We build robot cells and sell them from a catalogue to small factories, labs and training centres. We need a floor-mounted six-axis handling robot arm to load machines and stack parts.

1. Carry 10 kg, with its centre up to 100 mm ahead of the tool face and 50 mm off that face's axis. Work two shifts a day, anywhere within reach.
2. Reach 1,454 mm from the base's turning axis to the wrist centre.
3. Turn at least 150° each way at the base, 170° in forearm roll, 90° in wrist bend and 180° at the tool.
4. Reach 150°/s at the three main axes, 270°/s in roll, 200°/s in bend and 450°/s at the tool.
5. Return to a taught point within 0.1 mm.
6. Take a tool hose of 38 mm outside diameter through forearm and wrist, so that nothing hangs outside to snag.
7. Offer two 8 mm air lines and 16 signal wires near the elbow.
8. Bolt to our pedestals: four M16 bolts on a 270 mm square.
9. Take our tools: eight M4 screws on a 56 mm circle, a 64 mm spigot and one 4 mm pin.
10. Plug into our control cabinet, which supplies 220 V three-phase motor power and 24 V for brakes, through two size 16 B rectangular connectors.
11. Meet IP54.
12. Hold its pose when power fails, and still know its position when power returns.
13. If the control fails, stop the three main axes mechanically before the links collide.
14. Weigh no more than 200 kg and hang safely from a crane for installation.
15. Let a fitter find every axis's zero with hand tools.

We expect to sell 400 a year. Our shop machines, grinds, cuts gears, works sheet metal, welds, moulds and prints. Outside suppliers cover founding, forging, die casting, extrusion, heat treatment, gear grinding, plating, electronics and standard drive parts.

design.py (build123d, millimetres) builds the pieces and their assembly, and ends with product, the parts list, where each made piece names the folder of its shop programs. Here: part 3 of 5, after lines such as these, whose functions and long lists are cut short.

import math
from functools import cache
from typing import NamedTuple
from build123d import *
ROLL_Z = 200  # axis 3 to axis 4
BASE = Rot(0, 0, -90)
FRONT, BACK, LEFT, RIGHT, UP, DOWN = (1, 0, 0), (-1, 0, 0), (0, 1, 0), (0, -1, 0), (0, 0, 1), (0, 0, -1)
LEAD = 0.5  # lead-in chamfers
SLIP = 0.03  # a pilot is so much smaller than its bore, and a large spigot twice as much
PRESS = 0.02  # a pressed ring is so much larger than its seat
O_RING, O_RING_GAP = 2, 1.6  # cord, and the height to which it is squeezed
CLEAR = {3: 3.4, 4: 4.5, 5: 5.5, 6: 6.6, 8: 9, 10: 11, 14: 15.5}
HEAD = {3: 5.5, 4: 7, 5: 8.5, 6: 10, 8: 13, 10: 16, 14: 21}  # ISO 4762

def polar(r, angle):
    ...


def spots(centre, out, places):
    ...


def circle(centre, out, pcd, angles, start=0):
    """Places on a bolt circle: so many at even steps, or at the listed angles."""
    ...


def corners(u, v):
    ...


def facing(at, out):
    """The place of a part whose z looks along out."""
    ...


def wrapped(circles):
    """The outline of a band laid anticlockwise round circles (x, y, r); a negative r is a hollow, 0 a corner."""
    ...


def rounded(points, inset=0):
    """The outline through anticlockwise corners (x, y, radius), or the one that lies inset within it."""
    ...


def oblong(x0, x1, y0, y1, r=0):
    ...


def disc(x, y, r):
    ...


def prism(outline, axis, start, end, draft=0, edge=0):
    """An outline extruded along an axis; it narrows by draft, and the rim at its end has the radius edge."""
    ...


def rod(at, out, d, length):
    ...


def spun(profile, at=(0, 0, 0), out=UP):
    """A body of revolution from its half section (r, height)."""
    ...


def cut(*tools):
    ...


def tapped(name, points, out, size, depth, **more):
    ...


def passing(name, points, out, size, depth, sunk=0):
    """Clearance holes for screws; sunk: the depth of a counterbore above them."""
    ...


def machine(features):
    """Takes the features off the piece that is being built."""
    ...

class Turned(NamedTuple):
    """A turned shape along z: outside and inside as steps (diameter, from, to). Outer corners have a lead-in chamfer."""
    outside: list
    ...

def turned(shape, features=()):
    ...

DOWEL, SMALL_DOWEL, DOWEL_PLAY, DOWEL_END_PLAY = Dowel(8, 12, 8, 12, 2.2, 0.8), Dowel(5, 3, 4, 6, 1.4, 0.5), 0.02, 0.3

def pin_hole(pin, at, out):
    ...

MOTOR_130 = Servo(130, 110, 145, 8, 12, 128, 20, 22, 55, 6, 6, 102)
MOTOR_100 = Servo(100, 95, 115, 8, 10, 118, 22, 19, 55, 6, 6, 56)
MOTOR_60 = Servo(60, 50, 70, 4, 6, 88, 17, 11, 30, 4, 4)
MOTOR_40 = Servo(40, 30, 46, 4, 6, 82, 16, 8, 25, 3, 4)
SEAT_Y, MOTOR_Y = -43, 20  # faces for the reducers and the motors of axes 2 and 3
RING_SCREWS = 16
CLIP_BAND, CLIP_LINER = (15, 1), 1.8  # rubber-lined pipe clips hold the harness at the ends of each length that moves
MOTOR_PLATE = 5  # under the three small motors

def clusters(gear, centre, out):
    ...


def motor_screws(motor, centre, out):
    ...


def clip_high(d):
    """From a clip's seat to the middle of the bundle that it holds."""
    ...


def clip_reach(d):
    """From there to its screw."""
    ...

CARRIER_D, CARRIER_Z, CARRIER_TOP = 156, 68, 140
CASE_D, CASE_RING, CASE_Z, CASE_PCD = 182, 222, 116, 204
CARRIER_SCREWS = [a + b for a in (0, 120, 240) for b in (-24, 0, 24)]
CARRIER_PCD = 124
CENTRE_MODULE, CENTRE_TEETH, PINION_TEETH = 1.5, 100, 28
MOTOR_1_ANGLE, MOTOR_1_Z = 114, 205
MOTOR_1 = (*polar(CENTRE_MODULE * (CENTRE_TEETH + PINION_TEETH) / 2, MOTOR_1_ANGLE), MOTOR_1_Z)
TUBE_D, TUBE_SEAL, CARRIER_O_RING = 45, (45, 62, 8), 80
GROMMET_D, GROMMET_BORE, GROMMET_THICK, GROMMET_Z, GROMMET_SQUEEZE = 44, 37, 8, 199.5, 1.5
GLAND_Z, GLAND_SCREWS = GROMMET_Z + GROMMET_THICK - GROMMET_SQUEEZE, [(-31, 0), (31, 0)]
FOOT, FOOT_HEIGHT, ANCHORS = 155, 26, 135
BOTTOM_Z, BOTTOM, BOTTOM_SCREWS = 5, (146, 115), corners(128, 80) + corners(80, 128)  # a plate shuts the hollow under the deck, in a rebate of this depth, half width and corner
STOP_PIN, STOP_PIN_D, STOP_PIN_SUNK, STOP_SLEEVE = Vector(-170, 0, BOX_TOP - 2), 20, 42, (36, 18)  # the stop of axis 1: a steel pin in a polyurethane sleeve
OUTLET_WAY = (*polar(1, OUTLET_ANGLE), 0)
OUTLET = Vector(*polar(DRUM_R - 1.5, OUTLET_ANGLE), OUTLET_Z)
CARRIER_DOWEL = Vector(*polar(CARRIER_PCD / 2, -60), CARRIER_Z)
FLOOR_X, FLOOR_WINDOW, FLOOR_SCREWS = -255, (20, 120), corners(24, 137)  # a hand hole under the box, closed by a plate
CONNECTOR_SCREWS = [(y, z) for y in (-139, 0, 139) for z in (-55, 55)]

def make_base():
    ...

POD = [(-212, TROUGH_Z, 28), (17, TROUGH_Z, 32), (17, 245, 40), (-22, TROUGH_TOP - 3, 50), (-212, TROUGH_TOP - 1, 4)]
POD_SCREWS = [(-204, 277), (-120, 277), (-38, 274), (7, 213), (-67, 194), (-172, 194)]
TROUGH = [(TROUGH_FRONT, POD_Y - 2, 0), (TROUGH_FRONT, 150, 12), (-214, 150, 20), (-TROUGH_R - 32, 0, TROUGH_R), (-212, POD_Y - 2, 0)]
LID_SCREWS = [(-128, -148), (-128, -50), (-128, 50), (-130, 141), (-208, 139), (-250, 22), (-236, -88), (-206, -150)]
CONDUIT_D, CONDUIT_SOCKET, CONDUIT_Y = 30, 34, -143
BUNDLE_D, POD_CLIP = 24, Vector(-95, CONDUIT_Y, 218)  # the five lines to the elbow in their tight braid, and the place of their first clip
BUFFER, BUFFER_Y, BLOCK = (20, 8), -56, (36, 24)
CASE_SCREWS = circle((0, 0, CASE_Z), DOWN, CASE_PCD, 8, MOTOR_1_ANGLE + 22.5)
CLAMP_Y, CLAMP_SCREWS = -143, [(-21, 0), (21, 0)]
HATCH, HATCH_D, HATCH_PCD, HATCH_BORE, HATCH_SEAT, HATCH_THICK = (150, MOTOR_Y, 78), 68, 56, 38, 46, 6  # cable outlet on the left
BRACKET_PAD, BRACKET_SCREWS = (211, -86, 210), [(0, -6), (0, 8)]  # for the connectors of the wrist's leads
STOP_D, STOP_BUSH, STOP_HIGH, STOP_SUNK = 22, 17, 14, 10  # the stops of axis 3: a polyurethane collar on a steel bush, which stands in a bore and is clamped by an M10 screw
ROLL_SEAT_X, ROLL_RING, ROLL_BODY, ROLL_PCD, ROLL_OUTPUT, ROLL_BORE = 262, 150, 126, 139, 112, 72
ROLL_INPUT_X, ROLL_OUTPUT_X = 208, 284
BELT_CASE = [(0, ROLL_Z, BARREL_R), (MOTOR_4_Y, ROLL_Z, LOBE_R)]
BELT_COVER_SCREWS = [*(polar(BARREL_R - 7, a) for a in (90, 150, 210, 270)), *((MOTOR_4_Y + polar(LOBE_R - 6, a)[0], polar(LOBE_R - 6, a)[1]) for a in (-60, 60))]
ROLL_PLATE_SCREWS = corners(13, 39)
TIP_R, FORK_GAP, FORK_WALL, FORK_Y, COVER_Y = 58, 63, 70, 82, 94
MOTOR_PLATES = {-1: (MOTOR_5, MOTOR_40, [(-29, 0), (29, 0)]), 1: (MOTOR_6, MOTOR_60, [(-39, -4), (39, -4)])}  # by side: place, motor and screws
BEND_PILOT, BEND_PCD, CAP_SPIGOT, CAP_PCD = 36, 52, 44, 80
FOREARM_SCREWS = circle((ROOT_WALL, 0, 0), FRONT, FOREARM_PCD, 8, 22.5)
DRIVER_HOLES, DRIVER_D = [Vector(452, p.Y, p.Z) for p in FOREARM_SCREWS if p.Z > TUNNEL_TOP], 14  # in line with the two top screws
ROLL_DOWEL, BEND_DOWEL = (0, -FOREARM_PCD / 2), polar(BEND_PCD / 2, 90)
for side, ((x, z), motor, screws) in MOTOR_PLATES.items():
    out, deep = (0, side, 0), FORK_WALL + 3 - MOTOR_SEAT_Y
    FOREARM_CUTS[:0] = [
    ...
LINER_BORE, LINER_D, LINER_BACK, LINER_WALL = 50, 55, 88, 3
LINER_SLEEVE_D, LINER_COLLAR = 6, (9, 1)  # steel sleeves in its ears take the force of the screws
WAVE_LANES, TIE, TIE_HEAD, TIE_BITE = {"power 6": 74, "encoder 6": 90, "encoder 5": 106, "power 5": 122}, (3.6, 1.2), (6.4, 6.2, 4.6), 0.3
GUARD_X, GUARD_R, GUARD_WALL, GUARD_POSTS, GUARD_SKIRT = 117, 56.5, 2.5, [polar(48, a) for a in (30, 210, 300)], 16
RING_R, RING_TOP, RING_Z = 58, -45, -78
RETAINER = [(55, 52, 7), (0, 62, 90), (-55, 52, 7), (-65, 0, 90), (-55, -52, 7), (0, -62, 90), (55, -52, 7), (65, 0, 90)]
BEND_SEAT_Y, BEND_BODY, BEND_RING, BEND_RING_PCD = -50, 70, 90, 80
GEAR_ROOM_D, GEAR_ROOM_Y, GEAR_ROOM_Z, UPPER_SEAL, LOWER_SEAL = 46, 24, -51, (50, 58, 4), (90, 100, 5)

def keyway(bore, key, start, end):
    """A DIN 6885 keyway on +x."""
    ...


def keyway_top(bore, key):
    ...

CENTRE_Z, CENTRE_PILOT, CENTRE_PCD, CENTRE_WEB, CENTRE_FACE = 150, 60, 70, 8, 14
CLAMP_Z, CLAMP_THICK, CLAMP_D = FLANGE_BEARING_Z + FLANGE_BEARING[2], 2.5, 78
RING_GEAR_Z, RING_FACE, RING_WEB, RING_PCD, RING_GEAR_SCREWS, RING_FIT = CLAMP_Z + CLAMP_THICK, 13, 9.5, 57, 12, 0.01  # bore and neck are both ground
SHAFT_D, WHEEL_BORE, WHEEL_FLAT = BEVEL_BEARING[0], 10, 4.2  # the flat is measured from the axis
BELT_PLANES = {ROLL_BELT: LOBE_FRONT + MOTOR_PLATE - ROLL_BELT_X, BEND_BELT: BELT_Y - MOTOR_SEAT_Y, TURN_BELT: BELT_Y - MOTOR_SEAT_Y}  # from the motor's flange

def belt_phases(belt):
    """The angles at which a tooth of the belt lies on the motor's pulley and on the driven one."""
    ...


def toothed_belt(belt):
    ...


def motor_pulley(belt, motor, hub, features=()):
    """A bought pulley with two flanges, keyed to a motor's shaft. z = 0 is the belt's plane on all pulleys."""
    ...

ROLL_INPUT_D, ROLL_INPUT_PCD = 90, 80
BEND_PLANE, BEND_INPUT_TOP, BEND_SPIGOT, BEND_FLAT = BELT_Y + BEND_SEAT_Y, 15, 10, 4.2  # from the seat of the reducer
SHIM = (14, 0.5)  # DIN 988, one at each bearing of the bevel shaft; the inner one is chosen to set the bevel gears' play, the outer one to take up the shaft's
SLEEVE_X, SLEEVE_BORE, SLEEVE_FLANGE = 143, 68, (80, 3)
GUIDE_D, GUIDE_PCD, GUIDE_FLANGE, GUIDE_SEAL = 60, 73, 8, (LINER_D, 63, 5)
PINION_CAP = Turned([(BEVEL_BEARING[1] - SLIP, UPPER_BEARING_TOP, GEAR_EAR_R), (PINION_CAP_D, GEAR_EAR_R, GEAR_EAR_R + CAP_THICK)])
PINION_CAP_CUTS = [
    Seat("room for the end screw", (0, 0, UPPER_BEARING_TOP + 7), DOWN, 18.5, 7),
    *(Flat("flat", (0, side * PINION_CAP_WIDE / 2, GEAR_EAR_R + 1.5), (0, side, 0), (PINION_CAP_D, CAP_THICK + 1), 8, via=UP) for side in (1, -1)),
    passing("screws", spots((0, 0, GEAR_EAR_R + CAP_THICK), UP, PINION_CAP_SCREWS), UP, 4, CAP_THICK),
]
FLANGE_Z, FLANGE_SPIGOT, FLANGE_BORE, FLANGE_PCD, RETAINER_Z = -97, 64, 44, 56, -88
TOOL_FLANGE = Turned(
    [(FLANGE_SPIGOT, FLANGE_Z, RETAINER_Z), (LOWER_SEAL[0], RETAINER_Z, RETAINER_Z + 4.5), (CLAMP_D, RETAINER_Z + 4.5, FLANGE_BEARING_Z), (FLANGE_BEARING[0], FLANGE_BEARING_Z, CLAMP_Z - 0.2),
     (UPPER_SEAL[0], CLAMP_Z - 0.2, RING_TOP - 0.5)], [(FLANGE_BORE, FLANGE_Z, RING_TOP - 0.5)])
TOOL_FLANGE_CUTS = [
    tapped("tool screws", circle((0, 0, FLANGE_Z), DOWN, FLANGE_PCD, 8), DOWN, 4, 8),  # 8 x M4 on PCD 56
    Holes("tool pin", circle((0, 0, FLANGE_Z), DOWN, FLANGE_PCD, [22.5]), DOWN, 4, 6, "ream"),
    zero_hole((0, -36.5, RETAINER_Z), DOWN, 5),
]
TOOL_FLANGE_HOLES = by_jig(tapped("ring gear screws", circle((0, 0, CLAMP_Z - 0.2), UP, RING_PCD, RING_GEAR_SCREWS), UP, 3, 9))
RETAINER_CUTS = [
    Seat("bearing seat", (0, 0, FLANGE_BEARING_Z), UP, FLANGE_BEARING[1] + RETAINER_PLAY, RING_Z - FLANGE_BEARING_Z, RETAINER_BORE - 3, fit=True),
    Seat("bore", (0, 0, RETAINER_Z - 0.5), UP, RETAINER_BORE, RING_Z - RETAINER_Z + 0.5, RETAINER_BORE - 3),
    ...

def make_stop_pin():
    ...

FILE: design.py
def make_pinion_cap():
    return turned(PINION_CAP, PINION_CAP_CUTS)


def make_tool_flange():
    return turned(TOOL_FLANGE, TOOL_FLANGE_CUTS + TOOL_FLANGE_HOLES)


def make_retainer():
    with BuildPart() as retainer:
        add(prism(rounded(RETAINER), "z", RETAINER_Z, RING_Z))
        machine(RETAINER_CUTS)
    return retainer.part


# ---------------------------------------------------------------- sheet pieces
class Sheet(NamedTuple):
    """A flat piece on z = 0: its outline, what the laser cuts out of it, and the tapped holes as (size, places)."""
    thickness: float
    outline: Face
    windows: list
    taps: list = []

    def flat(self):
        return Face(self.outline.outer_wire(), [w.outer_wire() for w in self.windows])

    def holes(self):
        return [tapped("holes", spots((0, 0, self.thickness), UP, places), UP, size, self.thickness, through=True) for size, places in self.taps]

    def solid(self):
        with BuildPart() as piece:
            with BuildSketch():
                add(self.flat())
            extrude(amount=self.thickness, dir=UP)
            machine(self.holes())
        return piece.part


def holes(places, d):
    return [disc(x, y, d / 2) for x, y in places]


def slit(outline, places):
    """A rubber disc with a hole (d, place) for each cable, and a slit from there to its rim, through which the cable is laid in."""
    for d, (x, y) in places:
        outline -= [disc(x, y, d / 2), oblong(0, 40, -0.15, 0.15).moved(Pos(x, y) * Rot(0, 0, math.degrees(math.atan2(y, x))))]
    return outline.face()


def ring_of(pcd, count, start=0):
    return [polar(pcd / 2, start + 360 * k / count) for k in range(count)]


def motor_plate(motor, outline, screws):
    """The slots let the motor slide 2 each way, which tightens its belt."""
    slots = [wrapped([(x - 2, y, CLEAR[4] / 2), (x + 2, y, CLEAR[4] / 2)]) for x, y in screws]
    return Sheet(MOTOR_PLATE, outline, [disc(0, 0, motor.spigot / 2 + 0.15), *slots], [(motor.screw, ring_of(motor.pcd, 4, 45))])


def eared_plate(side):
    _, motor, screws = MOTOR_PLATES[side]
    h, (x, y) = motor.frame / 2 + 1, (screws[1][0] + 8.5, -side * screws[1][1])
    half = [(h, -h, 5), (h, y - 8, 1), (x, y - 8, 4), (x, y + 8, 4), (h, y + 8, 1), (h, h, 5)]
    return motor_plate(motor, rounded(half + [(-u, v, r) for u, v, r in half[::-1]]), [(u, -side * v) for u, v in screws])


# heavy rectangular connectors, size 16 B: places, cut-out and screws; then two air ports, the user socket, the earth screw and the battery board
PLUGS_AT, PLUG_WINDOW, PLUG_SCREWS = [(-62, 29), (-62, -29)], (86, 35), corners(51.5, 16)
PORTS_AT, EARTH_AT, BOARD_AT, BOARD_SIZE, BOARD_SCREWS = [(20, 32), (20, 4), (20, -24)], (42, -36), (92, 0), (70, 76), corners(30, 33)
STANDOFF, BOARD_PLUG, CELLS_X, CELL_PEG = (4.2, 10), (-24, 0), (1, 20), (6, 23.25)
BATTERY_SCREWS = corners(34, 46)
BATTERY_HATCH = Sheet(2, oblong(-42, 42, -52, 52, 6), [*holes(BATTERY_SCREWS, CLEAR[4]), *holes(BOARD_SCREWS, STANDOFF[0])])  # the board comes out with it, on its lead
CONNECTOR_PLATE = Sheet(4, oblong(-150, 150, -64, 64, 6),
                        [*holes(CONNECTOR_SCREWS, CLEAR[5]), oblong(-BOARD_SIZE[0] / 2 - 2, BOARD_SIZE[0] / 2 + 2, -BOARD_SIZE[1] / 2 - 2, BOARD_SIZE[1] / 2 + 2, 3).moved(Pos(*BOARD_AT)), *holes(PORTS_AT, 12.3),
                         *(oblong(x - PLUG_WINDOW[0] / 2, x + PLUG_WINDOW[0] / 2, y - PLUG_WINDOW[1] / 2, y + PLUG_WINDOW[1] / 2, 2) for x, y in PLUGS_AT)],
                        [(4, [(x + u, y + v) for x, y in PLUGS_AT for u, v in PLUG_SCREWS]), (4, [(BOARD_AT[0] + u, BOARD_AT[1] + v) for u, v in BATTERY_SCREWS]), (4, [EARTH_AT])])
FLOOR_PLATE = Sheet(3, oblong(-38, 38, -FOOT + 1, FOOT - 1, 4), holes(FLOOR_SCREWS, CLEAR[4]))
BOTTOM_PLATE = Sheet(2, oblong(0.5 - BOTTOM[0], BOTTOM[0] - 0.5, 0.5 - BOTTOM[0], BOTTOM[0] - 0.5, BOTTOM[1] - 0.5), holes(BOTTOM_SCREWS, CLEAR[4]))
GLAND_PLATE = Sheet(4, wrapped([(*GLAND_SCREWS[0], 7), (0, -2, 24), (*GLAND_SCREWS[1], 7), (0, -2, 24)]), [disc(0, 0, GROMMET_BORE / 2), *holes(GLAND_SCREWS, CLEAR[4])])
WAIST_LID = Sheet(2, rounded([(x, y, r or 3) for x, y, r in TROUGH]), holes(LID_SCREWS, CLEAR[4]))
SIDE_PLATE = Sheet(2, rounded(POD), [*holes(POD_SCREWS, CLEAR[4]), wrapped([(-166, 260, 15), (-166, 275, 6)]), disc(-53, 262, 9), *holes([(-18, 250), (-48, 217)], 3)])
HATCH_PLATE = Sheet(2, disc(0, 0, HATCH_D / 2), [disc(0, 0, HATCH_BORE / 2), *holes(ring_of(HATCH_PCD, 3, -30), CLEAR[4])])
LINES = {"power 1": 9, "encoder 1": 6, "power 2": 9, "encoder 2": 6, "power trunk": 10, "encoder trunk": 9, "air 1": 8, "air 2": 8, "user": 7,  # diameters
         "power 3": 9, "encoder 3": 6, **{f"{kind} {axis}": d for axis in (4, 5, 6) for kind, d in (("power", 5.5), ("encoder", 4.5))}, "battery": 3, "earth": 3}
USER_LINES = ("air 1", "air 2", "user")
HATCH_LANES = {"power 3": (-5, -5), "encoder 3": (6, -6), "power 4": (6, 5), "encoder 4": (-3, 7)}
LOOM_LANES = {"air 1": 270, "air 2": 317, "user": 0, "power 2": 47, "encoder 2": 91, "encoder 1": 124, "power 1": 166, "encoder trunk": 220}  # round the power trunk, as they lie in the gland
GROMMET_LANES = {"power trunk": (0, 0), **{name: polar(13, angle) for name, angle in LOOM_LANES.items()}}
TUBE_GROMMET = Sheet(GROMMET_THICK, slit(disc(0, 0, GROMMET_D / 2 + 0.3), [(LINES[name], at) for name, at in GROMMET_LANES.items()]), [])
HATCH_GROMMET = Sheet(HATCH_THICK, slit(disc(0, 0, HATCH_SEAT / 2 + 0.3), [(LINES[name] + 0.3, (x, -z)) for name, (x, z) in HATCH_LANES.items()]), [])  # the plate squeezes it on to the cables
BELT_COVER = Sheet(3, wrapped([(y, z - ROLL_Z, r - 1) for y, z, r in BELT_CASE]), [disc(0, 0, GUIDE_D / 2), *holes(BELT_COVER_SCREWS + GUARD_POSTS, CLEAR[4])], [(3, ring_of(GUIDE_PCD, 3, 60))])

CLAMP_RING = Sheet(CLAMP_THICK, disc(0, 0, CLAMP_D / 2), [disc(0, 0, UPPER_SEAL[0] / 2 + 0.2), *holes(ring_of(RING_PCD, RING_GEAR_SCREWS), CLEAR[3])])
ROLL_MOTOR_PLATE = motor_plate(MOTOR_60, oblong(-32, 32, -46, 46, 6), ROLL_PLATE_SCREWS)
BEND_MOTOR_PLATE, TURN_MOTOR_PLATE = eared_plate(-1), eared_plate(1)
BOARD = Sheet(1.6, oblong(-BOARD_SIZE[0] / 2, BOARD_SIZE[0] / 2, -BOARD_SIZE[1] / 2, BOARD_SIZE[1] / 2, 2), [*holes(BOARD_SCREWS, 3.2), *holes([(x + s * CELL_PEG[0], s * CELL_PEG[1]) for x in CELLS_X for s in (1, -1)], 2.6)])


class Pair(NamedTuple):
    """A crimp connector with two rows of contacts. Its socket snaps into a sheet, whose face is z = 0, and stands from back to top; the plug enters by so much."""
    poles: int
    pitch: float
    back: float
    top: float
    enters: float
    rating: str

    @property
    def half(self):
        return self.poles * self.pitch / 4 + 0.9, self.pitch + 1.2


PAIRS = {"power": Pair(12, 4.2, -14, 10, 10, "600 V, 9 A"), "encoder": Pair(14, 3, -9, 8, 6, "250 V, 5 A")}  # the sizes of Mini-Fit Jr. and Micro-Fit 3.0
BRACKET, BRACKET_FOOT, BRACKET_HIGH, BRACKET_WIDE, PAIRS_AT = 2, 34, 73, 24, {"power": 26, "encoder": 57}
BRACKET_HOLES = [(-BRACKET_FOOT / 2 - 1 - v, u) for u, v in BRACKET_SCREWS]


def bracket_windows():
    """On the upright leg: x is the height over the pad."""
    return [oblong(PAIRS_AT[kind] - u - 0.15, PAIRS_AT[kind] + u + 0.15, -v - 0.15, v + 0.15) for kind, (u, v) in ((kind, pair.half) for kind, pair in PAIRS.items())]


def make_connector_bracket():
    t, half = BRACKET, BRACKET_WIDE / 2
    with BuildPart() as bracket:
        add(prism(rounded([(-BRACKET_FOOT, 0, 0), (0, 0, 2 * t), (0, BRACKET_HIGH, 0), (-t, BRACKET_HIGH, 0), (-t, t, t), (-BRACKET_FOOT, t, 0)]), "y", -half, half))
        fillet(bracket.edges().filter_by(Axis.X).group_by(Axis.Z)[-1] + bracket.edges().filter_by(Axis.Z).group_by(Axis.X)[0], 4)
        cut(*(prism(window, "z", -1, t + 1).rotate(Axis.Y, -90) for window in bracket_windows()))
        machine([passing("screws", spots((0, 0, t), UP, BRACKET_HOLES), UP, 4, t)])
    return bracket.part


def make_connector_plate():
    return CONNECTOR_PLATE.solid()


def make_battery_hatch():
    return BATTERY_HATCH.solid()


def make_floor_plate():
    return FLOOR_PLATE.solid()


def make_bottom_plate():
    return BOTTOM_PLATE.solid()


def make_gland_plate():
    return GLAND_PLATE.solid()


def make_waist_lid():
    return WAIST_LID.solid()


def make_side_plate():
    return SIDE_PLATE.solid()


def make_hatch_plate():
    return HATCH_PLATE.solid()


def make_tube_grommet():
    return TUBE_GROMMET.solid()


def make_hatch_grommet():
    return HATCH_GROMMET.solid()


def make_belt_cover():
    return BELT_COVER.solid()


def make_clamp_ring():
    return CLAMP_RING.solid()


def make_roll_motor_plate():
    return ROLL_MOTOR_PLATE.solid()


def make_bend_motor_plate():
    return BEND_MOTOR_PLATE.solid()


def make_turn_motor_plate():
    return TURN_MOTOR_PLATE.solid()


def make_battery_board():
    return BOARD.solid()


# ---------------------------------------------------------------- bought: motors
def motor_sockets(motor):
    """Mouth (radius, z) and thread of the power and the encoder socket."""
    return [(motor.frame / 2 + 10, -motor.socket, 23), (motor.frame / 3 + 10, -motor.body - motor.cap / 2, 12)]


LEAD_SOCKETS, LEAD_OUTLET = {"power": 8, "encoder": 6}, Vector(4.5, 0, 8)  # neither socket of a small motor takes the other's plug


def lead_sockets(motor):
    """Mouths of the power and the encoder socket on a small motor's cap."""
    return [Vector(motor.frame / 2 - 1, y, -motor.body - motor.cap / 2) for y in (-6, 6)]


def motor_plug(socket):
    """A small angled plug; x = 0 is the socket's mouth, and the lead leaves along +z."""
    with BuildPart() as plug:
        add(Turned([(socket + 3, -4, 9)], [(socket, -4, 0), (0, 0, 9)]).solid().moved(facing((0, 0, 0), FRONT)))
        add(rod((LEAD_OUTLET.X, 0, 0), UP, socket, LEAD_OUTLET.Z - 0.3))
    return plug.part


def rotor_steps(motor, gap=0):
    core = 0.4 * motor.frame
    return [(motor.shaft + gap, -motor.body - 6 - gap, 18 - motor.body - gap), (core + gap, 18 - motor.body - gap, -motor.flange - 8 + gap), (motor.shaft + 3 + gap / 10, -motor.flange - 8 + gap, motor.shoulder)]


def motor_case(motor):
    """Flange, ribbed stator with the brake at its rear, tie bolts, encoder cap and sockets."""
    h, notch, big = motor.frame / 2, 0.31 * motor.frame, motor.frame > 80
    r = 0.03 * motor.frame
    quarter = [(h, -notch, 2 * r), (h, notch, 2 * r), (notch, notch, 2 * r)]
    section = rounded([(*tuple(Vector(x, y).rotate(Axis.Z, a))[:2], e) for a in (0, 90, 180, 270) for x, y, e in quarter])
    with BuildPart() as case:
        add(prism(oblong(-h, h, -h, h, 0.12 * motor.frame), "z", 0, -motor.flange))
        add(prism(section, "z", -motor.flange, -motor.body))
        add(prism(disc(0, 0, motor.frame / 3), "z", -motor.body, -motor.body - motor.cap, edge=3))
        add(Turned([(motor.spigot - 2 * SLIP, 0, motor.shoulder - 1)]).solid())
        if big:
            flute = [prism(oblong(h - 1.5, h + 1, y - 1, y + 1), "z", -motor.flange - 6, 6 - motor.body) for k in (12, 16, 20) for y in (notch - k, k - notch)]
            cut(*(f.rotate(Axis.Z, a) for f in flute for a in (0, 90, 180, 270)))
            add([rod((h - 2 * r - 1, y, -motor.body), DOWN, 7, 5).rotate(Axis.Z, a) for y in (notch - 2 * r - 1, 2 * r + 1 - notch) for a in (0, 90, 180, 270)])
            add([rod((x, 0, z), BACK, d, 14) for x, z, d in motor_sockets(motor)])
        else:
            add([rod(p, BACK, d, motor.frame / 4 + 1) for p, d in zip(lead_sockets(motor), LEAD_SOCKETS.values())])
        cut(Turned(rotor_steps(motor, 1)[:2] + [(*rotor_steps(motor, 1)[2][:2], 6)], lead=0).solid())
        machine([passing("screws", motor_screws(motor, (0, 0, 0), UP), UP, motor.screw, motor.flange)])
    return case.part


def socket_threads(motor):
    return [{"male": True, "d": d, "pitch": 1, "from": (x, 0, z), "to": (x - 9, 0, z)} for x, z, d in motor_sockets(motor)]


def shaft_end(motor):
    size = 6 if motor.frame > 80 else 4
    return tapped("end", [Vector(0, 0, motor.reach)], UP, size, 3 * size - 1)


def motor_rotor(motor):
    """The rotor with its shaft, and the key on +x."""
    top = keyway_top(motor.shaft, motor.key) - 0.3
    with BuildPart() as rotor:
        add(Turned([*rotor_steps(motor), (motor.shaft, motor.shoulder, motor.reach)]).solid())
        add(prism(wrapped([(0, z, motor.key / 2 - 0.01) for z in (0.35 * motor.reach + motor.key / 2, motor.reach - 2 - motor.key / 2)]), "x", top - motor.key / 2 - 1, top))
        machine([] if motor is MOTOR_40 else [shaft_end(motor)])
    return rotor.part


def angled_plug(thread):
    """A keyed circular plug with a coupling nut; z = 0 is the socket's mouth, and the cable leaves along +x."""
    d = thread + 4
    with BuildPart() as plug:
        add(Turned([(d, -8, 4), (d - 3, 4, d + 1)], [(thread, -8, 0), (0, 0, d + 1)]).solid())
        add(rod((0, 0, plug_outlet(thread).Z), FRONT, d - 6, plug_outlet(thread).X))
    return plug.part


def plug_outlet(thread):
    return Vector(1.5 * thread + 2, 0, thread / 2 + 4)


# ---------------------------------------------------------------- bought: reducers; their teeth and bearings are not drawn
CARRIER_TAPS = tapped("screws", circle((0, 0, CARRIER_Z), DOWN, CARRIER_PCD, CARRIER_SCREWS), DOWN, 10, 22)
CARRIER_HOLE = pin_hole(DOWEL, CARRIER_DOWEL, DOWN)
CASE_THICK = 22
CASE_HOLES = passing("screws", [p - Vector(0, 0, CASE_THICK) for p in CASE_SCREWS], DOWN, 10, CASE_THICK)
CENTRE_TAPS = tapped("screws", circle((0, 0, CENTRE_Z), UP, CENTRE_PCD, 6), UP, 5, CENTRE_Z - CARRIER_TOP - 0.5, through=True)
WAIST_CARRIER = Turned([(CARRIER_D - 2 * SLIP, CARRIER_Z, CARRIER_TOP)], [(64.2, CARRIER_Z, 109.95), (76.2, 109.95, 124.05), (64.2, 124.05, CARRIER_TOP)])
WAIST_CASE = Turned([(CASE_D, CARRIER_Z + 8, CASE_Z - CASE_THICK), (CASE_RING, CASE_Z - CASE_THICK, CASE_Z), (CASE_D - 2 * SLIP, CASE_Z, CARRIER_TOP - 2)], [(CARRIER_D + 0.2, CARRIER_Z + 8, CARRIER_TOP - 2)])
WAIST_INPUT = Turned([(64, 100, 110), (76, 110, 124), (64, 124, CARRIER_TOP + 0.5), (82, CARRIER_TOP + 0.5, CENTRE_Z), (CENTRE_PILOT - SLIP, CENTRE_Z, CENTRE_Z + 4)], [(48, 100, CENTRE_Z + 4)])


def ring_screws(gear):
    return passing("screws", circle((0, 0, gear.thick), UP, gear.pcd, RING_SCREWS, 180 / RING_SCREWS), UP, gear.screw, gear.thick)


def cycloidal_case(gear):
    steps = [(gear.body - 2 * SLIP, -gear.sunk, 0), (gear.ring, 0, gear.thick), (gear.body, gear.thick, gear.height - 5)]
    return turned(Turned(steps, [(gear.output + 0.2, -gear.sunk, gear.height - 5)]), [ring_screws(gear)])


def output_taps(gear):
    return tapped("screws", clusters(gear, (0, 0, gear.height), UP), UP, gear.bolt, gear.bolt + 11)


def cycloidal_output(gear):
    """The spur gears lie in an open pocket of its face."""
    (reach, r), back = gear.cranks, 3 - gear.sunk
    cranks = [polar(reach, gear.bolts[1][1] + turn) for turn in (90, 270)]
    with BuildPart() as output:
        add(Turned([(gear.output - 2 * SLIP, back, gear.height)], [(38.2, back, 0.5), (20.2, 0.5, gear.height)]).solid())
        cut(prism(wrapped([(x, y, r) for x, y in cranks]), "z", gear.height - 20, gear.height), *(rod((x, y, back), UP, 12, gear.height) for x, y in cranks))
        machine([output_taps(gear), pin_hole(DOWEL, Vector(*polar(*gear.dowel), gear.height), UP)])
    return output.part


DRAW_BOLT_Z = 23


def cycloidal_input(gear, motor):
    """The input gear: a keyed sleeve for the motor's shaft, and a stem that ends in the sun pinion. A bolt through the stem draws it on to the shaft's end."""
    mouth, floor, top = SEAT_Y - MOTOR_Y + motor.shoulder + 1, SEAT_Y - MOTOR_Y + motor.reach, gear.height - 11
    with BuildPart() as sun:
        add(Turned([(38, mouth, 0), (20, 0, top)], [(motor.shaft + 0.01, mouth, floor), (CLEAR[6], floor, DRAW_BOLT_Z), (HEAD[6] + 1, DRAW_BOLT_Z, top)]).solid())
        cut(keyway(motor.shaft, motor.key, mouth, floor))
    return sun.part


ROLL_HIGH, ROLL_BACK = ROLL_OUTPUT_X - ROLL_SEAT_X, ROLL_INPUT_X - ROLL_SEAT_X
ROLL_HOUSING = Turned([(116, -46, -28), (ROLL_BODY - 2 * SLIP, -28, 0), (ROLL_RING, 0, 10), (ROLL_BODY, 10, 14)], [(ROLL_INPUT_D + 0.2, -46, -20), (ROLL_OUTPUT + 0.2, -20, 14)])
ROLL_HOUSING_HOLES = passing("screws", circle((0, 0, 10), UP, ROLL_PCD, 12, 15), UP, 5, 10)
ROLL_OUT = Turned([(ROLL_OUTPUT - 2 * SLIP, -19.5, ROLL_HIGH)], [(ROLL_BORE, -19.5, ROLL_HIGH - SLEEVE_FLANGE[1]), (SLEEVE_FLANGE[0], ROLL_HIGH - SLEEVE_FLANGE[1], ROLL_HIGH)])
ROLL_OUT_TAPS = tapped("screws", [Vector(p.Y, p.Z, ROLL_HIGH) for p in FOREARM_SCREWS], UP, 6, 15)
ROLL_OUT_HOLE = pin_hole(SMALL_DOWEL, Vector(*ROLL_DOWEL, ROLL_HIGH), UP)
ROLL_IN = Turned([(ROLL_INPUT_D, ROLL_BACK, -20)], [(ROLL_BORE, ROLL_BACK, -20)])
ROLL_IN_TAPS = tapped("screws", circle((0, 0, ROLL_BACK), DOWN, ROLL_INPUT_PCD, 6), DOWN, 4, 10)
BEND_HIGH = FORK_GAP + BEND_SEAT_Y
BEND_HOUSING = Turned([(BEND_BODY - SLIP, -17, 0), (BEND_RING, 0, 7)], [(0, -17, -15), (20.2, -15, -7.5), (66.2, -7.5, 7)])
BEND_HOUSING_HOLES = passing("screws", circle((0, 0, 7), UP, BEND_RING_PCD, 8, 22.5), UP, 4, 7)
BEND_OUT = Turned([(66, -7, BEND_HIGH), (BEND_PILOT - SLIP, BEND_HIGH, BEND_HIGH + 2.5)], [(20.2, -7, BEND_HIGH + 2.5)])
BEND_OUT_TAPS = tapped("screws", circle((0, 0, BEND_HIGH), UP, BEND_PCD, 6), UP, 4, 11)
BEND_OUT_HOLE = pin_hole(SMALL_DOWEL, Vector(*BEND_DOWEL, BEND_HIGH), UP)
BEND_IN_TAP = tapped("screw", [Vector(0, 0, BEND_INPUT_TOP - 8.5)], UP, 4, 12)


def make_bend_reducer_input():
    with BuildPart() as hub:
        add(Turned([(20, -14.5, BEND_INPUT_TOP)]).solid())
        cut(rod((0, 0, BEND_INPUT_TOP), DOWN, BEND_SPIGOT, 8.5) - prism(oblong(-6, 6, BEND_FLAT + SLIP, 6), "z", 0, BEND_INPUT_TOP - 2))
        machine([BEND_IN_TAP])
    return hub.part


# ---------------------------------------------------------------- bought: standard parts
KEY = {3: 2.5, 4: 3, 5: 4, 6: 5, 8: 6, 10: 8, 14: 12}  # hexagon sockets


def socket_headed(profile, top, key, depth):
    with BuildPart() as part:
        add(spun(profile))
        with BuildSketch(Plane.XY.offset(top)):
            RegularPolygon(key / 2, 6, major_radius=False)
        extrude(amount=-depth, mode=Mode.SUBTRACT)
    return part.part


def screw(standard, size, length):
    r, point, brim = size / 2, min(0.12 * size, 0.6), size * (0.95 if size < 6 else 0.875)
    shank = [(0, -length), (r - point, -length), (r, point - length), (r, 0)]
    if standard == "ISO4026":
        return socket_headed(shank + [(0, 0)], 0, size / 2, 0.4 * min(size, length))
    if standard == "ISO10642":
        return socket_headed(shank[:-1] + [(r, -0.62 * size), (1.12 * size, 0), (0, 0)], 0, size / 2 + 0.5, 0.45 * size)
    if standard == "ISO7380":
        return socket_headed(shank + [(brim, 0), (brim, 0.16 * r), (0.9 * brim, 0.45 * r), (0.42 * brim, 1.1 * r), (0, 1.1 * r)], 1.1 * r, KEY[size] * 0.75, 0.65 * r)
    return socket_headed(shank + [(HEAD[size] / 2, 0), (HEAD[size] / 2, 0.9 * size), (HEAD[size] / 2 - 0.09 * size, size), (0, size)], size, KEY[size], 0.55 * size)


def bearing_ring(sizes, outer, share, balls):
    """One ring of a bearing; share: how much of the section the inner ring takes; balls: their size, where they alone hold one ring and stand as a ridge"""
    bore, outside, width = sizes
    gap = 0.15 * outer
    split, side = bore + share * (outside - bore) + 2 * gap, (width - balls) / 2 - gap
    track = [(split, 0, side), (split + balls, side, width - side), (split, width - side, width)] if balls else [(split, 0, width)]
    return turned(Turned([(outside, 0, width)], track, 0.3) if outer else Turned(track, [(bore, 0, width)], 0.2))


def lip_seal(sizes):
    """The open side looks along +z."""
    r, outer, w = sizes[0] / 2, sizes[1] / 2, sizes[2]
    h = outer - r
    section = [(0.9, 0), (1, 0.1), (1, 1), (0.75, 1), (0.72, 0.28), (0.4, 0.28), (0.4, 0.85), (0.25, 0.85), (0, 0.65), (0.2, 0.28), (0.2, 0)]
    with BuildPart() as seal:
        add(spun([(r + a * h, b * w) for a, b in section]))
    return seal.part


def o_ring(bore):
    with BuildPart() as ring:
        Torus((bore + O_RING) / 2, O_RING / 2)
    return ring.part


def make_saddle_clamp():
    r, t, reach = 11, 1.5, CLAMP_SCREWS[1][0] + 7
    with BuildPart() as saddle:
        add(prism(rounded([(-reach, 0, 0), (reach, 0, 0), (reach, t, 0), (r + t, t, 1), (r + t, 2 * r + t, r + t - 0.1), (-r - t, 2 * r + t, r + t - 0.1), (-r - t, t, 1), (-reach, t, 0)]), "y", -9, 9))
        cut(prism(oblong(-r, r, -20, 2 * r, r - 0.1), "y", -9, 9))
        machine([passing("screws", spots((0, 0, t), UP, CLAMP_SCREWS), UP, 5, t)])
    return saddle.part


def make_panel_connector():
    """A housing with its insert and two locking pegs a side; z = 0 is the panel's outer face."""
    u, v = PLUG_WINDOW[0] / 2 - 1, PLUG_WINDOW[1] / 2 - 1
    with BuildPart() as housing:
        add(prism(oblong(-57, 57, -22, 22, 4), "z", 0, 5))
        add(prism(oblong(-46.5, 46.5, -21.5, 21.5, 4), "z", 5, 27))
        add([rod((x, -23.5, 16), LEFT, 5, 47) for x in (-25, 25)])
        cut(prism(oblong(-u, u, -v, v, 2), "z", 20, 27))
        add(prism(oblong(3 - u, u - 3, 3 - v, v - 3, 2), "z", -16, 26))
        with Locations((0, 0, 26)):
            with GridLocations(8, 7, 9, 3):
                Hole(1.3, 6)
        machine([passing("screws", spots((0, 0, 5), UP, PLUG_SCREWS), UP, 4, 5)])
    return housing.part


def bulkhead(bore, height):
    """A fitting or socket with an M12 x 1 shank along -z."""
    with BuildPart() as fitting:
        with BuildSketch():
            RegularPolygon(8, 6, major_radius=False)
        extrude(amount=5)
        add(Turned([(10, -20, -13), (12, -13, 0), (14, 0, height)], lead=0.4).solid())
        cut(rod((0, 0, height), DOWN, bore, 10), rod((0, 0, -20), UP, 6, height + 20 if bore == 8 else 4))
    return fitting.part


def make_panel_nut():
    with BuildPart() as nut:
        with BuildSketch():
            RegularPolygon(8.5, 6, major_radius=False)
            Circle(6, mode=Mode.SUBTRACT)
        extrude(amount=4)
    return nut.part


def pair_socket(pair):
    u, v = pair.half
    ear, barb = oblong(u - 1, u + 2, 0, 1.5), rounded([(u - 1, -BRACKET - 4, 0), (u, -BRACKET - 4, 0), (u + 0.7, -BRACKET - 0.1, 0), (u - 1, -BRACKET - 0.1, 0)])
    with BuildPart() as socket:
        add(prism(oblong(-u, u, -v, v, 0.5), "z", pair.back, pair.top))
        add([prism(outline, "y", -2.5, 2.5).rotate(Axis.Z, a) for outline in (ear, barb) for a in (0, 180)])
        add(prism(rounded([(v, pair.top - 5, 0), (v + 0.8, pair.top - 5, 0), (v, pair.top - 2.5, 0)]), "x", -1.7, 1.7))  # catch for the latch
        cut(prism(oblong(1 - u, u - 1, 1 - v, v - 1), "z", pair.top - pair.enters, pair.top))
    return socket.part


def pair_plug(pair):
    (u, v), top = pair.half, pair.top
    latch = [(0, 2), (1, 2), (1, -5.1), (0.2, -5.1), (1, -7.5), (2, -7.5), (2, 2), (3.4, 8), (2.4, 8), (1.4, 3.5), (0, 3.5)]
    with BuildPart() as plug:
        add(prism(oblong(1.1 - u, u - 1.1, 1.1 - v, v - 1.1), "z", top - pair.enters + 0.2, top))
        add(prism(oblong(-u, u, -v, v, 0.5), "z", top, 2 * top))
        add(prism(rounded([(v + y, top + z, 0) for y, z in latch]), "x", -2, 2))
    return plug.part


# In the boot the trunks lose their jackets, and their cores run on unbroken, each motor's in a screened sleeve. The air tubes and the user cable pass through.
BOOT_D, BOOT_NECK, BOOT_END = 34, 10, 32
BUNDLE_BRAID, BUNDLE_LANES = 0.5, {"user": -25, "air 2": 34, "air 1": 100, "power trunk": 180, "encoder trunk": 270}
BOOT_TURN = 241  # the bends of the bundle turn its lanes by so much
BOOT_LANES = {"power 3": (-9, 7), "encoder 3": (-1, 12.5), "power 4": (-13, -1), "encoder 4": (5.5, 12), "power 5": (-2.5, 1.5), "power 6": (2, 6),
              "encoder 5": (8, 5), "encoder 6": (13, 3), "earth": (-7, -12)}


def bundle_lane(name, turn=0):
    return polar((BUNDLE_D - LINES[name]) / 2 - BUNDLE_BRAID, BUNDLE_LANES[name] + turn)


def make_harness_boot():
    neck, r = BUNDLE_D / 2, BOOT_D / 2
    with BuildPart() as boot:
        add(spun([(0, -BOOT_NECK), (neck, -BOOT_NECK), (neck, BOOT_NECK), (r, 2 * BOOT_NECK), (r, BOOT_END - 1), (r - 1, BOOT_END), (0, BOOT_END)]))
        cut(*(rod((*bundle_lane(name, BOOT_TURN), -BOOT_NECK), UP, LINES[name], BOOT_NECK + BOOT_END) for name in USER_LINES))
    return boot.part


def cable_tie(r):
    """Drawn tight round x, with its head turned into the collar's notch."""
    (wide, t), (long, across, high) = TIE, TIE_HEAD
    with BuildPart() as tie:
        add(prism(disc(0, 0, r + t) - disc(0, 0, r), "x", -wide / 2, wide / 2))
        add(prism(oblong(-long / 2, long / 2, -r - t, high - r - t), "x", -across / 2, across / 2))
    return tie.part


def make_earth_terminal():
    with BuildPart() as terminal:
        add(prism(wrapped([(0, 0, 4.25), (11, 0, 1.5)]), "z", 0, 0.8))
        add(rod((9, 0, 2.8), FRONT, 5.5, 11))
        cut(rod((0, 0, 0), UP, 4.3, 1))
    return terminal.part


def make_grease_plug():
    return socket_headed([(0, -8), (4.5, -8), (5, -7.5), (5, 0), (7, 0), (7, 2.6), (6.6, 3), (0, 3)], 3, 5, 5)


def taper_plug(d, length, key):
    return socket_headed([(0, -length), (d / 2 - 0.8, -length), (d / 2, 1 - length), (d / 2, 0), (0, 0)], 0, key, length / 2)


def make_stop_buffer():
    r, high = BUFFER[0] / 2, BUFFER[1]
    with BuildPart() as buffer:
        add(spun([(0, -10), (2.5, -10), (3, -9.5), (3, 0), (r, 0), (r, high - 1), (r - 1, high), (0, high)]))
    return buffer.part


def make_conduit_cuff():
    with BuildPart() as cuff:
        add(ring(CONDUIT_D, CONDUIT_SOCKET + 0.6, CUFF_LENGTH, LEAD))
        cut(prism(oblong(0, CONDUIT_SOCKET, -0.15, 0.15), "z", 0, CUFF_LENGTH))
    return cuff.part


def clip_band(d):
    """A rubber-lined pipe clip: its lower leg lies on z = 0, the bundle runs along y, the screw is at +x."""
    (width, t), high, end = CLIP_BAND, clip_high(d), clip_reach(d) + 7.5
    r, bend, upper = high - t / 2, 1.5 + t / 2, 1.5 * t + 0.2
    fall = math.degrees(math.asin((high - upper - bend) / (r + bend)))
    x = polar(r + bend, fall)[0]
    with BuildPart() as band:
        with BuildLine(Plane.XZ) as path:
            Line((end, t / 2), (0, t / 2))
            CenterArc((0, high), r, -90, -270 - fall)
            CenterArc((x, upper + bend), bend, 180 - fall, 90 + fall)
            Line((x, upper), (end, upper))
        with BuildSketch(Plane((end, 0, t / 2), x_dir=LEFT, z_dir=BACK)):
            Rectangle(width, t)
        sweep(path=path.line)
        cut(rod((clip_reach(d), 0, 0), UP, 6.4, 5))
        fillet(band.edges().filter_by(Axis.Z).group_by(Axis.X)[-1], 0.4 * width)
    return band.part


def clip_liner(d):
    width, t = CLIP_BAND
    with BuildPart() as liner:
        with BuildSketch(Plane.YZ):
            add(oblong(-width / 2 - 1.2, width / 2 + 1.2, 0.2, t + CLIP_LINER) - oblong(-width / 2, width / 2, 0, t))
        revolve(axis=Axis((0, 0, clip_high(d)), LEFT), revolution_arc=300)
    return liner.part


def ring(bore, outside, thick, lead=0):
    return turned(Turned([(outside, 0, thick)], [(bore, 0, thick)], lead))


def diamond_pin(pin):
    r, neck = pin.d / 2, 0 if pin.shank_d < pin.d else -LEAD
    relief = rounded([(pin.land / 2, -r, 0), (r + 1, -r, 0), (r + 1, r, 0), (pin.land / 2, r, 0), (0.75 * r, 0, 0)])
    with BuildPart() as dowel:
        add(Turned([(pin.shank_d + PRESS, -pin.shank, neck), (pin.d - DOWEL_PLAY, neck, pin.head)], lead=pin.lead).solid())
        cut(*(prism(relief, "z", neck, pin.head).rotate(Axis.Z, a) for a in (0, 180)))
    return dowel.part


WASHER = (6.4, 12, 1.6)
SERRATED = {4: (4.3, 7, 0.5), 5: (5.3, 9, 0.6), 6: (6.4, 10, 0.7)}  # locking washers, as pressed flat
SERRATED_GRAMS = {4: 0.1, 5: 0.2, 6: 0.25}
LINER_SLEEVE = Turned([(LINER_SLEEVE_D, 0, LINER_WALL), (LINER_COLLAR[0], LINER_WALL, LINER_WALL + LINER_COLLAR[1])], [(4.3, 0, LINER_WALL + LINER_COLLAR[1])], 0)
HOLE_PLUG = Turned([(DRIVER_D + 0.6, -7, 0), (DRIVER_D + 4, 0, 2)])
END_WASHER, SMALL_END_WASHER, LOCK_WASHER, CUFF_LENGTH = (4.3, 15, 3), (4.3, 12, 2), (4.1, 7.6, 0.9), 14


# ---------------------------------------------------------------- the parts list and the places of its copies
BLUE, BLACK, GREY = "#1f5fa8 paint", "#2b2b2d paint", "#55575b paint"
pieces, shapes, places, bodies, joins = {}, {}, {}, {"base": []}, []
GEAR_STEEL, FLIP = "case-hardening steel 16MnCr5", Rot(180, 0, 0)


def made(name, make, material, finish):
    shapes[name], pieces[name] = make, {"folder": name.lower().replace(" ", "_"), "material": material, "finish": finish}
    return name


def bought(name, make, sold_as, material, finish, grams, threads=(), **more):
    shapes[name], pieces[name] = make, {"bought": sold_as, "material": material, "finish": finish, "grams": grams, **({"threads": list(threads)} if threads else {}), **more}
    return name


def standard(name, make, sold_as, **more):
    shapes[name], pieces[name] = make, {"bought": sold_as, **more}
    return name


def put(name, body, *where):
    """Places copies of a piece on a body, and gives their names."""
    before = len(places.setdefault(name, []))
    places[name] += where
    names = [f"{name}-{before + k + 1}" for k in range(len(where))]
    bodies.setdefault(body, []).extend(names)
    return names


def join(kind, copies, host):
    joins.extend([copy, host, kind] for copy in copies)
    return copies


def point(frame, at=(0, 0, 0)):
    return [round(v, 3) for v in (frame * Pos(Vector(at))).position]


def heading(frame, way):
    return [round(v, 6) for v in ((frame * Pos(Vector(way))).position - frame.position).normalized()]


def step(copies, frame=None, way=UP, travel=0):
    """One step of the assembly: the copies come from way, as seen in frame."""
    return {"put": copies, "from": heading(frame, way), "travel": travel} if frame else {"put": copies}


def group(name, frame, way, travel, *steps):
    """What is built on a bench, and how it goes in."""
    return [{"group": name, "steps": list(steps)}, step(["@" + name], frame, way, travel)]


def screws(kind, size, length, body, frame, points, out):
    name = {"ISO4762": "Cap screw", "ISO7380": "Button screw", "ISO10642": "Countersunk screw", "ISO4026": "Set screw"}[kind] + f" M{size}x{length}"
    standard(name, lambda: screw(kind, size, length), f"{kind} M{size}x{length}", finish="blackened steel")
    return step(put(name, body, *(frame * facing(p, out) for p in points)), frame, out, length + 5)


def raised(points, out, by):
    return [Vector(p) + Vector(out) * by for p in points]


def locked(kind, size, length, body, frame, points, out, travel=0):
    """Screws through sheet stretch too little to stay tight by themselves: each bears on a serrated washer."""
    sizes = SERRATED[size]
    sold_as = "serrated locking washer M{}, {} x {} x {}, spring steel".format(size, *sizes)
    washer = bought(f"Locking washer M{size}", lambda: ring(*sizes), sold_as, "spring steel", "blackened steel", SERRATED_GRAMS[size])
    steps = [step(put(washer, body, *(frame * facing(p, out) for p in points)), frame, out, length + 5), screws(kind, size, length, body, frame, raised(points, out, sizes[2]), out)]
    return [{**one, "travel": travel or one["travel"]} for one in steps]


def male(d, pitch, start, end):
    return {"male": True, "d": d, "pitch": pitch, "from": (0, 0, start), "to": (0, 0, end)}


def female(d, pitch, start, end):
    return {**male(d, pitch, start, end), "male": False}


def o_ring_at(bore, body, frame):
    name = standard(f"O-ring {bore}", lambda: o_ring(bore), f"ORING {bore}x{O_RING}")
    return step(put(name, body, frame * Pos(0, 0, -O_RING_GAP / 2)), frame, UP, 10)


def seal_at(name, sizes, body, frame, host):
    kind = "type A" if sizes == TUBE_SEAL else "slim, without spring"
    bought(name, lambda: lip_seal(sizes), "rotary shaft seal {} x {} x {}, {}, nbr".format(*sizes, kind), "rubber", "black rubber", max(round(sizes[0] * sizes[2] / 14), 2))
    return join("press", put(name, body, frame), host)


def bearing_at(name, sizes, inner_body, outer_body, frame, sold_as, grams=0, share=0.32, balls=0):
    for part, outer in (("inner ring", False), ("outer ring", True)):
        make = lambda outer=outer: bearing_ring(sizes, outer, share, balls)
        if grams:
            bought(f"{name} {part}", make, sold_as.format(*sizes), "bearing steel", "ground steel", round(grams * (0.57 if outer else 0.43)))
        else:
            standard(f"{name} {part}", make, sold_as)
    return put(f"{name} inner ring", inner_body, frame) + put(f"{name} outer ring", outer_body, frame)


MOTORS = {  # name, rating, grams of case and rotor
    MOTOR_130: ("Motor 130", "2 kW, 6.4 N m, 19 N m peak, 9.5 A", 6800, 1900), MOTOR_100: ("Motor 100", "1 kW, 3.2 N m, 9.5 N m peak, 5.4 A", 3600, 950),
    MOTOR_60: ("Motor 60", "200 W, 0.64 N m, 1.9 N m peak, 1.6 A", 900, 250), MOTOR_40: ("Motor 40", "100 W, 0.32 N m, 0.95 N m peak, 1.1 A", 480, 110)}
motors = {}


def motor_at(axis, motor, body, frame, shaft):
    """frame places the case, shaft the rotor."""
    name, rating, case, rotor = MOTORS[motor]
    sold_as = f"AC servo motor 220 V, {rating}, 3000 rpm, 5000 rpm at most, with shaft seal, 24 V brake and absolute encoder"
    bought(name + " stator", lambda: motor_case(motor), sold_as, "aluminium", BLACK, case, socket_threads(motor) if motor.frame > 80 else ())
    bought(name + " rotor", lambda: motor_rotor(motor), sold_as, "steel", "ground steel", rotor, () if motor is MOTOR_40 else shaft_end(motor).threads())
    motors[axis] = (put(name + " stator", body, frame) + put(name + " rotor", f"rotor {axis}", shaft), frame)
    return motors[axis][0]


def motor_screws_at(motor, length, body, frame):
    return screws("ISO4762", motor.screw, length, body, frame, motor_screws(motor, (0, 0, -motor.flange), DOWN), DOWN)


outlets = {}  # by line and end: body, place and the way in which the line leaves its plug


def leaving(body, frame, at, way):
    return body, Vector(point(frame, at)), Vector(heading(frame, way))


def plugs_at(axis, motor, body, *turns):
    """The two plugs of a large motor; turns: the ways their cables leave, about the sockets."""
    copies, frame = [], motors[axis][1]
    for kind, (x, z, d), turn in zip(("Power", "Encoder"), motor_sockets(motor), turns):
        sold_as = f"keyed angled motor plug M{d} with cable gland, {'6 pins, 630 V, 30 A' if kind == 'Power' else '8 pins'}"
        at = frame * facing((x, 0, z), FRONT) * Rot(0, 0, turn)
        copies += put(bought(f"{kind} plug", lambda d=d: angled_plug(d), sold_as, "zinc", BLACK, 4 * d, [female(d, 1, -8, 0)]), body, at)
        outlets[f"{kind.lower()} {axis}", "motor"] = leaving(body, at, plug_outlet(d), FRONT)
    return step(copies, frame, FRONT, 15)


def small_plugs_at(axis, motor, body):
    """The two plugs of a small motor. They are drawn off their sockets, and then away over the cap."""
    (stator, _), frame = motors[axis]
    copies = []
    for (kind, d), at, name, pins in zip(LEAD_SOCKETS.items(), lead_sockets(motor), ("Motor plug", "Small encoder plug"), ("6 pins, 400 V, 6 A", "7 pins, 30 V, 1 A")):
        bought(name, lambda d=d: motor_plug(d), f"keyed angled push-pull {kind} plug, size {d}, self-latching, sealed, {pins}", "PA6-GF30", "black plastic", d / 2)
        copies += put(name, body, frame * Pos(at))
        outlets[f"{kind} {axis}", "motor"] = leaving(body, frame * Pos(at), LEAD_OUTLET, UP)
    return {"put": join("press", copies, stator), "path": [[v * 4.3 for v in heading(frame, FRONT)], [v * 70 for v in heading(frame, DOWN)]]}


def pair_at(kind, frame):
    """The connector of the wrist's two power leads, or of its two encoder leads. The live side is the socket."""
    pair, at = PAIRS[kind], frame * Location(Plane((-BRACKET, 0, PAIRS_AT[kind]), x_dir=UP, z_dir=BACK)) * Rot(0, 0, 180)
    sold_as = f"keyed crimp connector, {pair.poles} poles in two rows, pitch {pair.pitch}, {pair.rating}: "
    socket = put(bought(f"Wrist {kind} socket", lambda: pair_socket(pair), sold_as + "snap-in panel socket", "PA6", "white plastic", pair.pitch * 1.5), "elbow", at)
    plug = put(bought(f"Wrist {kind} plug", lambda: pair_plug(pair), sold_as + "plug with latch", "PA6", "white plastic", pair.pitch), "elbow", at)
    for axis, u in ((5, pair.half[0] / 2), (6, -pair.half[0] / 2)):
        outlets[f"{kind} {axis}", "socket"] = leaving("elbow", at, (u, 0, pair.back), DOWN)
        outlets[f"{kind} {axis}", "plug"] = leaving("elbow", at, (u, 0, 2 * pair.top), UP)
    return [step(join("snap", socket, "Connector bracket-1"), at, UP, 2 - pair.back), step(join("snap", plug, socket[0]), at, UP, pair.enters + 1)]


def tie_at(name, collar, body, host, frame):
    tie = bought(name, lambda: cable_tie(collar.r), f"cable tie {TIE[0]} x 300, nylon, 180 N", "PA6", "black plastic", 1.2, flexible=True)
    return {"put": join("tie", put(tie, body, frame * Pos((collar.start + collar.end) / 2, 0, 0)), host), "in_place": "tied"}


def stops_at(body, frame, points, out):
    sold_as = f"stop collar {STOP_D} x {STOP_HIGH}, polyurethane 90 Shore A bonded on a steel bush {STOP_BUSH} x {STOP_HIGH + STOP_SUNK}, for M10"
    bush = bought("Stop bush", lambda: ring(10.5, STOP_BUSH - SLIP / 3, STOP_HIGH + STOP_SUNK, LEAD), sold_as, "steel C45", "blackened steel", 26)
    collar = bought("Stop collar", lambda: ring(STOP_BUSH, STOP_D, STOP_HIGH - 1, LEAD), sold_as, "rubber", "black rubber", 3)
    seats = [frame * facing(p, out) for p in points]
    return [*(step(put(bush, body, at * Pos(0, 0, -STOP_SUNK)) + put(collar, body, at * Pos(0, 0, 0.5)), frame, out, 20) for at in seats),
            screws("ISO7380", 10, 40, body, frame, raised(points, out, STOP_HIGH), out)]

def buffer_at(seat, out):
    sold_as = "stop buffer {} x {}, polyurethane 90 Shore A on a steel plate with a stud M6 x 10".format(*BUFFER)
    return step(put(bought("Stop buffer", make_stop_buffer, sold_as, "rubber", "black rubber", 9, [male(6, 1, 0, -10)]), "waist", BASE * facing(seat, out)), BASE, out, 25)


def clip_at(name, d, body, frame, middle, screw, out):
    """A pipe clip round a bundle that passes through middle. Its screw draws it shut on the bundle's braid."""
    sold_as, seat = f"pipe clip DIN 3016-1, {d} x {CLIP_BAND[0]}, rubber-lined steel, M6", middle - Vector(out) * clip_high(d)
    at = frame * Location(Plane(seat, x_dir=screw - seat, z_dir=out))
    band = bought(f"{name} band", lambda: clip_band(d), sold_as, "mild steel S235", BLACK, round(0.55 * d))
    liner = bought(f"{name} liner", lambda: clip_liner(d), sold_as, "rubber", "black rubber", 4)
    return [step(put(band, body, at) + put(liner, body, at), frame, out, 45), *locked("ISO4762", 6, 12, body, at, [(clip_reach(d), 0, 2 * CLIP_BAND[1] + 0.2)], UP, 50)]


def grease_plugs_at(body, frame, ports):
    name = bought("Grease plug", make_grease_plug, "screw plug M10x1 with captive seal, DIN 908 form, steel, hexagon socket 5", "mild steel S235", "blackened steel", 7, [male(10, 1, -1.5, -8)])
    return [step(put(name, body, frame * facing(p.points[0], p.out)), frame, p.out, 15) for p in ports]


def taper_plug_at(name, d, pitch, length, key, grams, body, frame):
    sold_as = f"taper screw plug DIN906 M{d}x{pitch}, steel, hexagon socket {key}"
    bought(name, lambda: taper_plug(d, length, key), sold_as, "mild steel S235", "blackened steel", grams, [male(d, pitch, 0, 1 - length)])
    return step(put(name, body, frame), frame, UP, 15)


def shim_at(frame, way, travel):
    name = bought("Shim ring", lambda: ring(SHAFT_D + SLIP, *SHIM), "shim ring {} x {} x {}, steel, DIN 988".format(SHAFT_D, *SHIM), "steel C45", "steel", 0.4)
    return step(put(name, "bevel shaft", frame), frame, way, travel)


def cuff_at(body, host, frame, mouth, way):
    """It keeps the conduit off the edge of its socket; the clips take the pull."""
    name = bought("Conduit cuff", make_conduit_cuff, f"slit rubber cuff for a sleeved harness of {CONDUIT_D}, for a {CONDUIT_SOCKET} mm hole", "rubber", "black rubber", 4)
    return step(join("press", put(name, body, frame * facing(mouth - Vector(way) * (CUFF_LENGTH + 2), way)), host), frame, way, 45)


def earth_at(body, frame, travel):
    terminal = bought("Earth terminal", make_earth_terminal, "insulated ring lug M4, 1.5-2.5 mm2", "copper", "tin", 1.2)
    washer = bought("Lock washer", lambda: ring(*LOCK_WASHER), "spring lock washer M4, DIN 127 B, {} x {} x {}".format(*LOCK_WASHER), "spring steel", "zinc steel", 0.2)
    return [step(put(terminal, body, frame), frame, UP, travel), step(put(washer, body, frame * Pos(0, 0, 0.8)), frame, UP, travel),
            {**screws("ISO7380", 4, 6, body, frame, [(0, 0, 0.8 + LOCK_WASHER[2])], UP), "travel": travel}]


def end_washer_at(name, sizes, grams, body, frame):
    sold_as = f"shaft end washer M{int(sizes[0])}, {sizes[1]} x {sizes[2]}, zinc steel"
    return put(bought(name, lambda: ring(*sizes), sold_as, "steel C45", "zinc steel", grams), body, frame)


def belt_frames(belt, frame, motor, driven, out):
    """The places of a belt, of its motor's rotor and pulley, and of the driven pulley; motor and driven are points in the belt's plane."""
    at = frame * Location(Plane(Vector(motor), x_dir=Vector(driven) - Vector(motor), z_dir=out))
    small, large = belt_phases(belt)
    return at, at * Pos(0, 0, -BELT_PLANES[belt]) * Rot(0, 0, small), at * Rot(0, 0, small), at * Pos(belt.span, 0, 0) * Rot(0, 0, large)


def belt_at(name, belt, body, frame):
    sold_as = f"timing belt round-tooth {belt.pitch} mm, {belt.width} wide, endless, {belt.pitch * belt.teeth} long, {belt.teeth} teeth"
    return {"put": put(bought(name, lambda: toothed_belt(belt), sold_as, "rubber", "black rubber", round(belt.teeth * belt.pitch**2 / 150), flexible=True), body, frame), "in_place": "wound"}


def pulley_at(axis, belt, motor, hub, grams, frame, hole=None):
    sold_as = f"timing pulley HTD {belt.pitch}M, {belt.small} teeth, {belt.width} mm belt, bore {motor.shaft} with keyway"
    name = bought(f"Motor {axis} pulley", lambda: motor_pulley(belt, motor, hub, [hole] if hole else []), sold_as, "aluminium 6061", "aluminium", grams, hole.threads() if hole else ())
    return step(put(name, f"rotor {axis}", frame), frame, UP, 30)


def cycloidal_at(axis, name, gear, motor, ratings, grams, case, output, turn):
    """A reducer and its motor. case and output: body and place of each; turn: of the motor's sockets."""
    sold_as = "cycloidal reducer, {} to 1, {} N m at 5 rpm, {} at 15 rpm, {} to start and stop, with main bearings and seal".format(CYCLOIDAL_RATIO, *ratings)
    bought(f"{name} reducer case", lambda: cycloidal_case(gear), sold_as, "bearing steel", GREY, round(0.37 * grams))
    bought(f"{name} reducer output", lambda: cycloidal_output(gear), sold_as, "bearing steel", "ground steel", round(0.59 * grams), output_taps(gear).threads())
    bought(f"{name} reducer input", lambda: cycloidal_input(gear, motor), sold_as, "bearing steel", "ground steel", round(0.04 * grams))
    (body, seat), rotor = case, f"rotor {axis}"
    flange = seat * Pos(0, 0, SEAT_Y - MOTOR_Y)
    return [o_ring_at(gear.body, *case), step(put(f"{name} reducer case", *case) + put(f"{name} reducer output", *output), seat, UP, 70),
            screws("ISO4762", gear.screw, 35, *case, ring_screws(gear).points, UP),
            o_ring_at(motor.spigot, body, flange * FLIP),
            *group(f"motor {axis}", seat, DOWN, 160,
                   step(motor_at(axis, motor, body, flange * Rot(0, 0, turn), flange)),
                   step(put(f"{name} reducer input", rotor, seat), seat, UP, 55),
                   screws("ISO4762", 6, 45, rotor, seat, [(0, 0, DRAW_BOLT_Z)], UP)),
            motor_screws_at(motor, 25, body, flange)]


def dowel_at(pin, body, host, frame, foot, centre, out):
    """foot: where it leaves its host along out; centre: of the spigot, in the same face."""
    sold_as = f"diamond locating pin, head {pin.d} f7 x {pin.head}, shank {pin.shank_d} r6 x {pin.shank}, hardened steel, ground"
    name = bought("Dowel" if pin is DOWEL else "Small dowel", lambda: diamond_pin(pin), sold_as, "bearing steel", "ground steel", round((pin.shank_d**2 * pin.shank + pin.d**2 * pin.head) / 190, 1))
    at = frame * Location(Plane(Vector(foot), x_dir=Vector(foot) - Vector(centre), z_dir=out))
    return step(join("press", put(name, body, at), host), frame, out, 2 * pin.shank + 11)


def bulkheads_at(body, *where):
    """Two air fittings and the user socket."""
    shank = [male(12, 1, 0, -13)]
    air = bought("Air fitting", lambda: bulkhead(8, 16), "push-on bulkhead fitting M12x1, for 8 x 6 tube, 10 bar", "brass", "nickel", 28, shank)
    user = bought("User socket", lambda: bulkhead(10, 14), "circular connector M12 A, 17 pins, panel, front mount, 30 V, 1.5 A", "brass", "nickel", 24, shank)
    return step(put(air, body, *where[:2]) + put(user, body, where[2]), where[0], UP, 25)


WAIST_RATIO, CYCLOIDAL_RATIO, ROLL_RATIO, BEND_RATIO = 32.5, 121, 50, 100
SHOULDER_TORQUES, ELBOW_TORQUES = (572, 412, 1029), (231, 167, 412)  # N m of the frame sizes 40E and 20E

# base, waist and axis 1
MESH = BASE * Rot(0, 0, MOTOR_1_ANGLE)
MOTOR_1_AT = BASE * facing(MOTOR_1, DOWN) * Rot(0, 0, 180)
ROTOR_1 = BASE * Pos(MOTOR_1) * Rot(0, 0, MOTOR_1_ANGLE + 180 / PINION_TEETH) * FLIP
BOTTOM_AT = BASE * facing((0, 0, BOTTOM_Z), DOWN)
OUT_OF_THE_WELL = [[v * by for v in heading(BASE, way)] for way, by in ((UP, 15), (LEFT, 30), (UP, 200))]
HOLLOW = f"hollow cycloidal reducer, {WAIST_RATIO} to 1, 490 N m, bore 48, with main bearings and seals"
order = [
    step(put(made("Base", make_base, "cast iron", BLUE), "base", BASE)),
    *group("stop pin", BASE, UP, 60,
           step(join("press", put(made("Stop pin", make_stop_pin, "alloy steel 42CrMo4", "blackened steel"), "base", BASE * Pos(STOP_PIN)), "Base-1")),
           step(put(bought("Stop sleeve", lambda: ring(STOP_PIN_D, *STOP_SLEEVE, LEAD), "buffer sleeve {} x {} x {}, polyurethane 90 Shore A".format(STOP_PIN_D, *STOP_SLEEVE), "rubber", "black rubber", 16),
                    "base", BASE * Pos(STOP_PIN)), BASE, DOWN, 65)),
    taper_plug_at("Drain screw", 14, 1.5, 10, 7, 10, "base", BASE * facing(OUTLET, OUTLET_WAY)),
    dowel_at(DOWEL, "base", "Base-1", BASE, CARRIER_DOWEL, (0, 0, CARRIER_Z), UP),
    o_ring_at(CARRIER_O_RING, "base", BASE * Pos(0, 0, CARRIER_Z)),
